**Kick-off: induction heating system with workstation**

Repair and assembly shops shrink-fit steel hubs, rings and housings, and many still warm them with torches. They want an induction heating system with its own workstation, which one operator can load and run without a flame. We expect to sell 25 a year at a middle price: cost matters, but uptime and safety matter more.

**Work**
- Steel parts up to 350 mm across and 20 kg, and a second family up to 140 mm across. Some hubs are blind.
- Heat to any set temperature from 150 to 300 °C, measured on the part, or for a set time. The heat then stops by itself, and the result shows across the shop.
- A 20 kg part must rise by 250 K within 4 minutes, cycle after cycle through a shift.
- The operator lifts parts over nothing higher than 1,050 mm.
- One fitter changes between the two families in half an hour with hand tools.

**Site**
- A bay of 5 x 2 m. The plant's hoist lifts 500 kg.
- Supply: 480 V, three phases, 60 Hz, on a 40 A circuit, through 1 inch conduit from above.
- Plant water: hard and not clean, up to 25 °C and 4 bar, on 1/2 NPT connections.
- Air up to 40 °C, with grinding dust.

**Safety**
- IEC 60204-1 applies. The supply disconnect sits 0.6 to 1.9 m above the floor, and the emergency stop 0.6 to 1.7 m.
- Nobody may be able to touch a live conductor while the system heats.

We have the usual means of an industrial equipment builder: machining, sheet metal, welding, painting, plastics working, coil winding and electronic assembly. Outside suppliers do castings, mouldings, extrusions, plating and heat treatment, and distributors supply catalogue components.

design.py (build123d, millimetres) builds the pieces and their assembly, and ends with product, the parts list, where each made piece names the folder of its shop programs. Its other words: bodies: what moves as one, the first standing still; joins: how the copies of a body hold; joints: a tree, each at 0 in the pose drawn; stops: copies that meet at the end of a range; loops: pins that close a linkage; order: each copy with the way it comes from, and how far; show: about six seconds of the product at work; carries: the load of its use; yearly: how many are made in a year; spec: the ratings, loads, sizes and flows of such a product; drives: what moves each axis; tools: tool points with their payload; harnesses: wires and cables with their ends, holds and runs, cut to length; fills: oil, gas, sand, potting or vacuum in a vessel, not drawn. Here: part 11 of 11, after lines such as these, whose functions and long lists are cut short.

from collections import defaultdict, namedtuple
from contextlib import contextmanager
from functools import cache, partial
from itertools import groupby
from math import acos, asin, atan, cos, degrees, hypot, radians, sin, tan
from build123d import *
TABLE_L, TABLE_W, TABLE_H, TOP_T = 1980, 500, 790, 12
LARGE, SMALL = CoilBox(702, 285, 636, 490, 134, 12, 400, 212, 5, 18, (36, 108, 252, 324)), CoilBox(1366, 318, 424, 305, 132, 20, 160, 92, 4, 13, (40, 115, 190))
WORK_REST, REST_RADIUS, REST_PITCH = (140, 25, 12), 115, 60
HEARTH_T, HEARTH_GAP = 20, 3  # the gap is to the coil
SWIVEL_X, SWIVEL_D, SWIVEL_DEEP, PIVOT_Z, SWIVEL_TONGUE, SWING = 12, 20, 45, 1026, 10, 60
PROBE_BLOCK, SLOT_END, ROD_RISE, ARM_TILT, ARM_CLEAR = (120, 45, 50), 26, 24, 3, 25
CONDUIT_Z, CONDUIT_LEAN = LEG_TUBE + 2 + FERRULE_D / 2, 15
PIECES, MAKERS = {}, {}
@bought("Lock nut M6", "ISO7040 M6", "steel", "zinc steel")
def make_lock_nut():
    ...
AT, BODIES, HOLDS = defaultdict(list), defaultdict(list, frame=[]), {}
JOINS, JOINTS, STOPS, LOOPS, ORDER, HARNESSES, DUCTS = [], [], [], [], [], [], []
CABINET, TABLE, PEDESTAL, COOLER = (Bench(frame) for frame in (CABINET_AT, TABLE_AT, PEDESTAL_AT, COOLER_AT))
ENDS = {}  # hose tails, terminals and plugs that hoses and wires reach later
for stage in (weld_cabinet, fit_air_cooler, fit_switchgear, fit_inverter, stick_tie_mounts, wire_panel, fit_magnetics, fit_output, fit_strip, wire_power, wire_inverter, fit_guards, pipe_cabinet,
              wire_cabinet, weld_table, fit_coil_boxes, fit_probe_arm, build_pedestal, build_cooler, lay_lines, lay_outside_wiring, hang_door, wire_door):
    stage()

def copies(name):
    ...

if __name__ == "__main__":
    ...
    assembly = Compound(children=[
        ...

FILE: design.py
        *copies("Table top"),  # Table top
        *copies("Flat screw M5x30 brass"),  # Flat screw M5x30 brass
        *copies("Heat warning plate"),  # Heat warning plate
        *copies("Large box floor"),  # Large box floor
        *copies("Large hearth"),  # Large hearth
        *copies("Work rest"),  # Work rest
        *copies("Large box side"),  # Large box side
        *copies("Large box tan side"),  # Large box tan side
        *copies("Large coil half"),  # Large coil half
        *copies("Coil coupling"),  # Coil coupling
        *copies("Coil lug"),  # Coil lug
        *copies("Long coil lug"),  # Long coil lug
        *copies("Coil stud"),  # Coil stud
        *copies("Large coil stay"),  # Large coil stay
        *copies("Cap nut M4"),  # Cap nut M4
        *copies("Large box top"),  # Large box top
        *copies("Terminal board"),  # Terminal board
        *copies("Terminal cover"),  # Terminal cover
        *copies("Small box floor"),  # Small box floor
        *copies("Small hearth"),  # Small hearth
        *copies("Small coil"),  # Small coil
        *copies("Fishtail"),  # Fishtail
        *copies("Fishtail insulator"),  # Fishtail insulator
        *copies("Turn spacer"),  # Turn spacer
        *copies("Small coil stay"),  # Small coil stay
        *copies("Tail clamp"),  # Tail clamp
        *copies("Small box side"),  # Small box side
        *copies("Small box lead side"),  # Small box lead side
        *copies("Small box top"),  # Small box top
        *copies("Coil sleeve"),  # Coil sleeve
        *copies("Cable tie 70"),  # Cable tie 70
        *copies("Probe head"),  # Probe head
        *copies("Probe transmitter"),  # Probe transmitter
        *copies("Stop pin"),  # Stop pin
        *copies("Swivel shaft"),  # Swivel shaft
        *copies("Set screw M6x16 brass"),  # Set screw M6x16 brass
        *copies("Arm sensor"),  # Arm sensor
        *copies("Arm block"),  # Arm block
        *copies("Friction washer"),  # Friction washer
        *copies("Pivot sleeve"),  # Pivot sleeve
        *copies("Lock nut M6"),  # Lock nut M6
        *copies("Probe rod"),  # Probe rod
        *copies("Ball knob"),  # Ball knob
        *copies("Probe lead"),  # Probe lead
        *copies("Probe plug"),  # Probe plug
        *copies("Cable tie 28 long"),  # Cable tie 28 long
        *copies("Junction lid"),  # Junction lid
        *copies("Pedestal spine"),  # Pedestal spine
        *copies("Rear foot"),  # Rear foot
        *copies("Tube cap"),  # Tube cap
        *copies("Front foot"),  # Front foot
        *copies("Pedestal post"),  # Pedestal post
        *copies("Pedestal strut"),  # Pedestal strut
        *copies("Cross bar"),  # Cross bar
        *copies("Box shell"),  # Box shell
        *copies("Box top"),  # Box top
        *copies("Box bottom"),  # Box bottom
        *copies("Latch keeper"),  # Latch keeper
        *copies("Box hinge base"),  # Box hinge base
        *copies("Box plate"),  # Box plate
        *copies("Controller"),  # Controller
        *copies("Tower foot"),  # Tower foot
        *copies("Tower body"),  # Tower body
        *copies("Tower green lens"),  # Tower green lens
        *copies("Tower amber lens"),  # Tower amber lens
        *copies("Tower red lens"),  # Tower red lens
        *copies("Box door"),  # Box door
        *copies("Hinge leaf"),  # Hinge leaf
        *copies("Box gasket"),  # Box gasket
        *copies("Selector bezel"),  # Selector bezel
        *copies("Selector knob"),  # Selector knob
        *copies("Button contacts"),  # Button contacts
        *copies("Button bezel"),  # Button bezel
        *copies("Green button"),  # Green button
        *copies("Red button"),  # Red button
        *copies("Mushroom bezel"),  # Mushroom bezel
        *copies("Stop mushroom"),  # Stop mushroom
        *copies("Mushroom contacts"),  # Mushroom contacts
        *copies("Pilot lamp"),  # Pilot lamp
        *copies("Panel nut 16"),  # Panel nut 16
        *copies("Lamp tag"),  # Lamp tag
        *copies("Danger sign"),  # Danger sign
        *copies("Name card"),  # Name card
        *copies("Quarter-turn housing"),  # Quarter-turn housing
        *copies("Quarter-turn stud"),  # Quarter-turn stud
        *copies("Quarter-turn cam"),  # Quarter-turn cam
        *copies("Stay pad"),  # Stay pad
        *copies("Stay bush"),  # Stay bush
        *copies("Door stay"),  # Door stay
        *copies("Hinge pin"),  # Hinge pin
        *copies("Conduit clip"),  # Conduit clip
        *copies("Conduit"),  # Conduit
        *copies("Bolt M5x8"),  # Bolt M5x8
        *copies("Tank floor"),  # Tank floor
        *copies("Tank shell"),  # Tank shell
        *copies("Through pipe"),  # Through pipe
        *copies("Tank socket"),  # Tank socket
        *copies("Tank back"),  # Tank back
        *copies("Suction socket"),  # Suction socket
        *copies("Pump stand"),  # Pump stand
        *copies("Tank top"),  # Tank top
        *copies("Filler neck"),  # Filler neck
        *copies("Tank foot"),  # Tank foot
        *copies("Hose guard"),  # Hose guard
        *copies("Weld stud M8x16 stainless"),  # Weld stud M8x16 stainless
        *copies("Strainer hanger"),  # Strainer hanger
        *copies("Filler cap"),  # Filler cap
        *copies("Pump tag"),  # Pump tag
        *copies("Float switch"),  # Float switch
        *copies("Sight glass"),  # Sight glass
        *copies("Water filter"),  # Water filter
        *copies("Plate exchanger"),  # Plate exchanger
        *copies("Pump motor"),  # Pump motor
        *copies("Pump casing"),  # Pump casing
        *copies("Pump rotor"),  # Pump rotor
        *copies("Suction hose"),  # Suction hose
        *copies("Strainer 0.5 in x 95"),  # Strainer 0.5 in x 95
        *copies("Hose elbow 0.5 in x 13"),  # Hose elbow 0.5 in x 13
        *copies("Pump hose"),  # Pump hose
        *copies("Extension 0.5 in x 55"),  # Extension 0.5 in x 55
        *copies("Ball valve 0.5 in"),  # Ball valve 0.5 in
        *copies("Valve lever 0.5 in"),  # Valve lever 0.5 in
        *copies("Elbow 0.5 in"),  # Elbow 0.5 in
        *copies("Hose tail 0.5 in x 25"),  # Hose tail 0.5 in x 25
        *copies("Fill hose"),  # Fill hose
        *copies("Siphon hose"),  # Siphon hose
        *copies("Hose tie"),  # Hose tie
        *copies("Coupling"),  # Coupling
        *copies("Plant inlet hose"),  # Plant inlet hose
        *copies("Hose clip 22"),  # Hose clip 22
        *copies("Filter hose"),  # Filter hose
        *copies("Plant outlet hose"),  # Plant outlet hose
        *copies("Temperature valve"),  # Temperature valve
        *copies("Union 0.5 in x 50"),  # Union 0.5 in x 50
        *copies("Check valve 0.5 in x 75"),  # Check valve 0.5 in x 75
        *copies("Lead cleat"),  # Lead cleat
        *copies("Lead bridge"),  # Lead bridge
        *copies("Lead terminal"),  # Lead terminal
        *copies("Flare nut"),  # Flare nut
        *copies("Front lead rope"),  # Front lead rope
        *copies("Front lead hose"),  # Front lead hose
        *copies("Rear lead rope"),  # Rear lead rope
        *copies("Rear lead hose"),  # Rear lead hose
        *copies("Lead tie"),  # Lead tie
        *copies("Lead spacer"),  # Lead spacer
        *copies("Terminal boot"),  # Terminal boot
        *copies("Supply hose"),  # Supply hose
        *copies("Return hose"),  # Return hose
        *copies("Door"),  # Door
        *copies("Door stiffener"),  # Door stiffener
        *copies("Door gasket"),  # Door gasket
        *copies("Door tag"),  # Door tag
        *copies("Clinch stud M3x10"),  # Clinch stud M3x10
        *copies("Interlock magnet"),  # Interlock magnet
        *copies("Nut M3"),  # Nut M3
        *copies("Latch housing"),  # Latch housing
        *copies("Latch handle"),  # Latch handle
        *copies("Panel nut 22"),  # Panel nut 22
        *copies("Latch cam"),  # Latch cam
        *copies("Instrument plate"),  # Instrument plate
        *copies("Meter case"),  # Meter case
        *copies("Meter needle"),  # Meter needle
        *copies("Meter glass"),  # Meter glass
        *copies("Lamp lens"),  # Lamp lens
        *copies("Display board"),  # Display board
        *copies("Timer"),  # Timer
        *copies("Timer display"),  # Timer display
        *copies("Timer clip"),  # Timer clip
        *copies("Blue button"),  # Blue button
        *copies("Power potentiometer"),  # Power potentiometer
        *copies("Panel nut 9.5"),  # Panel nut 9.5
        *copies("Power dial"),  # Power dial
        *copies("Power knob"),  # Power knob
    ])

WORK_KG, LOOP_BAR = 25, 4.8

product = {
    "name": "Induction heating system with coil table",
    "yearly": 25,
    "pieces": PIECES,
    "bodies": BODIES,
    "joins": JOINS,  # solder on output, secondary and coils is silver brazing by torch, and press on hoses and boots is their own stretch
    "joints": JOINTS,
    "stops": STOPS,
    "loops": LOOPS,
    "drives": [{"joint": "pump", "by": ["Pump motor-1", "Pump rotor-1"], "rated": 2.07, "peak": 5.2, "speed": 20700, "brake": False},
               {"joint": "fan", "by": ["Fan frame-1", "Fan rotor-1"], "rated": 0.02, "peak": 0.04, "speed": 18000, "brake": False}],
    "tools": [{"on": "Large box floor-1", "at": list(TABLE.point((LARGE.x, LARGE.y, TABLE_H + LARGE.board + HEARTH_T + WORK_REST[2]))), "payload_kg": WORK_KG}],
    "carries": [{"on": [f"Work rest-{k}" for k in (1, 2, 3)], "newtons": 10 * WORK_KG}],
    "fills": [{"in": "Tank shell-1", "of": "water", "litres": 55}],
    # Supplies
    #   480 V, 3 phases, 30 A: plant, roof elbow, main breaker
    #   650 V DC, 37 A: fast fuses, main contactor, rectifier, choke, DC bars
    #   120 V, 4 A: control breaker, control transformer; 24 V DC, 5 A: control supply
    # Loads and inputs
    #   primary winding, 585 V 38 A: the two IGBT modules, blocking capacitor, 16 mm2 litz leads, one through the current transformer, one to the tap block
    #   work coil, 350 A: secondary tube, tuning capacitors, link bars, output blocks, flare joints, lead ropes; unearthed, watched by the leakage monitor from a link bar
    #   pump motor, 480 V 1.7 A: pump breaker and contactor, 4 x 1 cable; the float switch stops it through a relay
    #   fan 0.4 A, timer, boards and contactor coils, 24 V: control supply, wires of 0.25 to 0.75 mm2
    #   door interlock and emergency stop: safety relay, which drops both contactors, the gate drive and the fan; the cycle stop button resets it
    #   pressure switch, two flow switches, water thermostat, frame thermostat and leakage monitor in series, float switch, chill plate thermostat, current transformer, door buttons, power knob, meters: logic board
    #   thermocouple through its transmitter, arm sensor, box buttons, pilot lamps, light tower: controller, which a 12 x 0.75 cable links to the cabinet
    "harnesses": HARNESSES,
    "order": ORDER,  # screws over ring lugs are tightened after the wiring
    "show": [{"move": {"probe lift": ARM_CLEAR, "door handle": 90, "upper box latch": 90, "lower box latch": 90, "conduit": CONDUIT_LEAN}, "seconds": 0.6},
             {"move": {"probe swing": SWING, "door": 110, "box door": 110}, "seconds": 1.2},
             {"move": {"probe swing": 0, "door": 0, "box door": 0}, "seconds": 1.2},
             {"move": {"probe lift": 0, "door handle": 0, "upper box latch": 0, "lower box latch": 0, "conduit": 0}, "seconds": 0.6},
             {"move": {"disconnect": 90, "control on": 90, "timed heat": 90, "power knob": 240, "bypass valve": 360}, "seconds": 0.7},
             {"move": {"heat on": 4, "cycle start": 4, "pump": 360, "fan": 360}, "seconds": 0.3},
             {"move": {"heat on": 0, "cycle start": 0, "pump": 720, "fan": 720}, "seconds": 0.3},
             {"move": {"pump": 2160, "fan": 2160}, "light": True, "seconds": 1.2, "steady": True}],
    "spec": {
        "grams": 575000,  # an estimate, with 55 litres of water
        "volts": 480,
        "watts": 24000,
        "mates": [["Strainer 0.5 in x 95-2", "1/2 NPT"], ["Elbow 0.5 in-4", "1/2 NPT"], ["Ball valve 0.75 in-2", "3/4 NPT"], ["Ball valve 0.5 in-1", "1/2 NPT"],
                  ["Instrument plate-1", "22 hole"], ["Box door-1", "22 hole"], ["Instrument plate-1", "cutout 48"]],
        "loads": [{"in": "Manifold-1", "bar": LOOP_BAR}, {"in": "Large coil half-1", "bar": LOOP_BAR}, {"in": "Chill plate-1", "bar": LOOP_BAR}],
        "flows": [{"of": "water", "bar": 4, "in": list(ENDS["plant in"]), "out": list(ENDS["plant out"]), "bore": 8},
                  {"of": "water", "bar": LOOP_BAR, "in": list(ENDS["supply"].place.position), "out": list(ENDS["return"].place.position), "bore": 5}],
    },
}
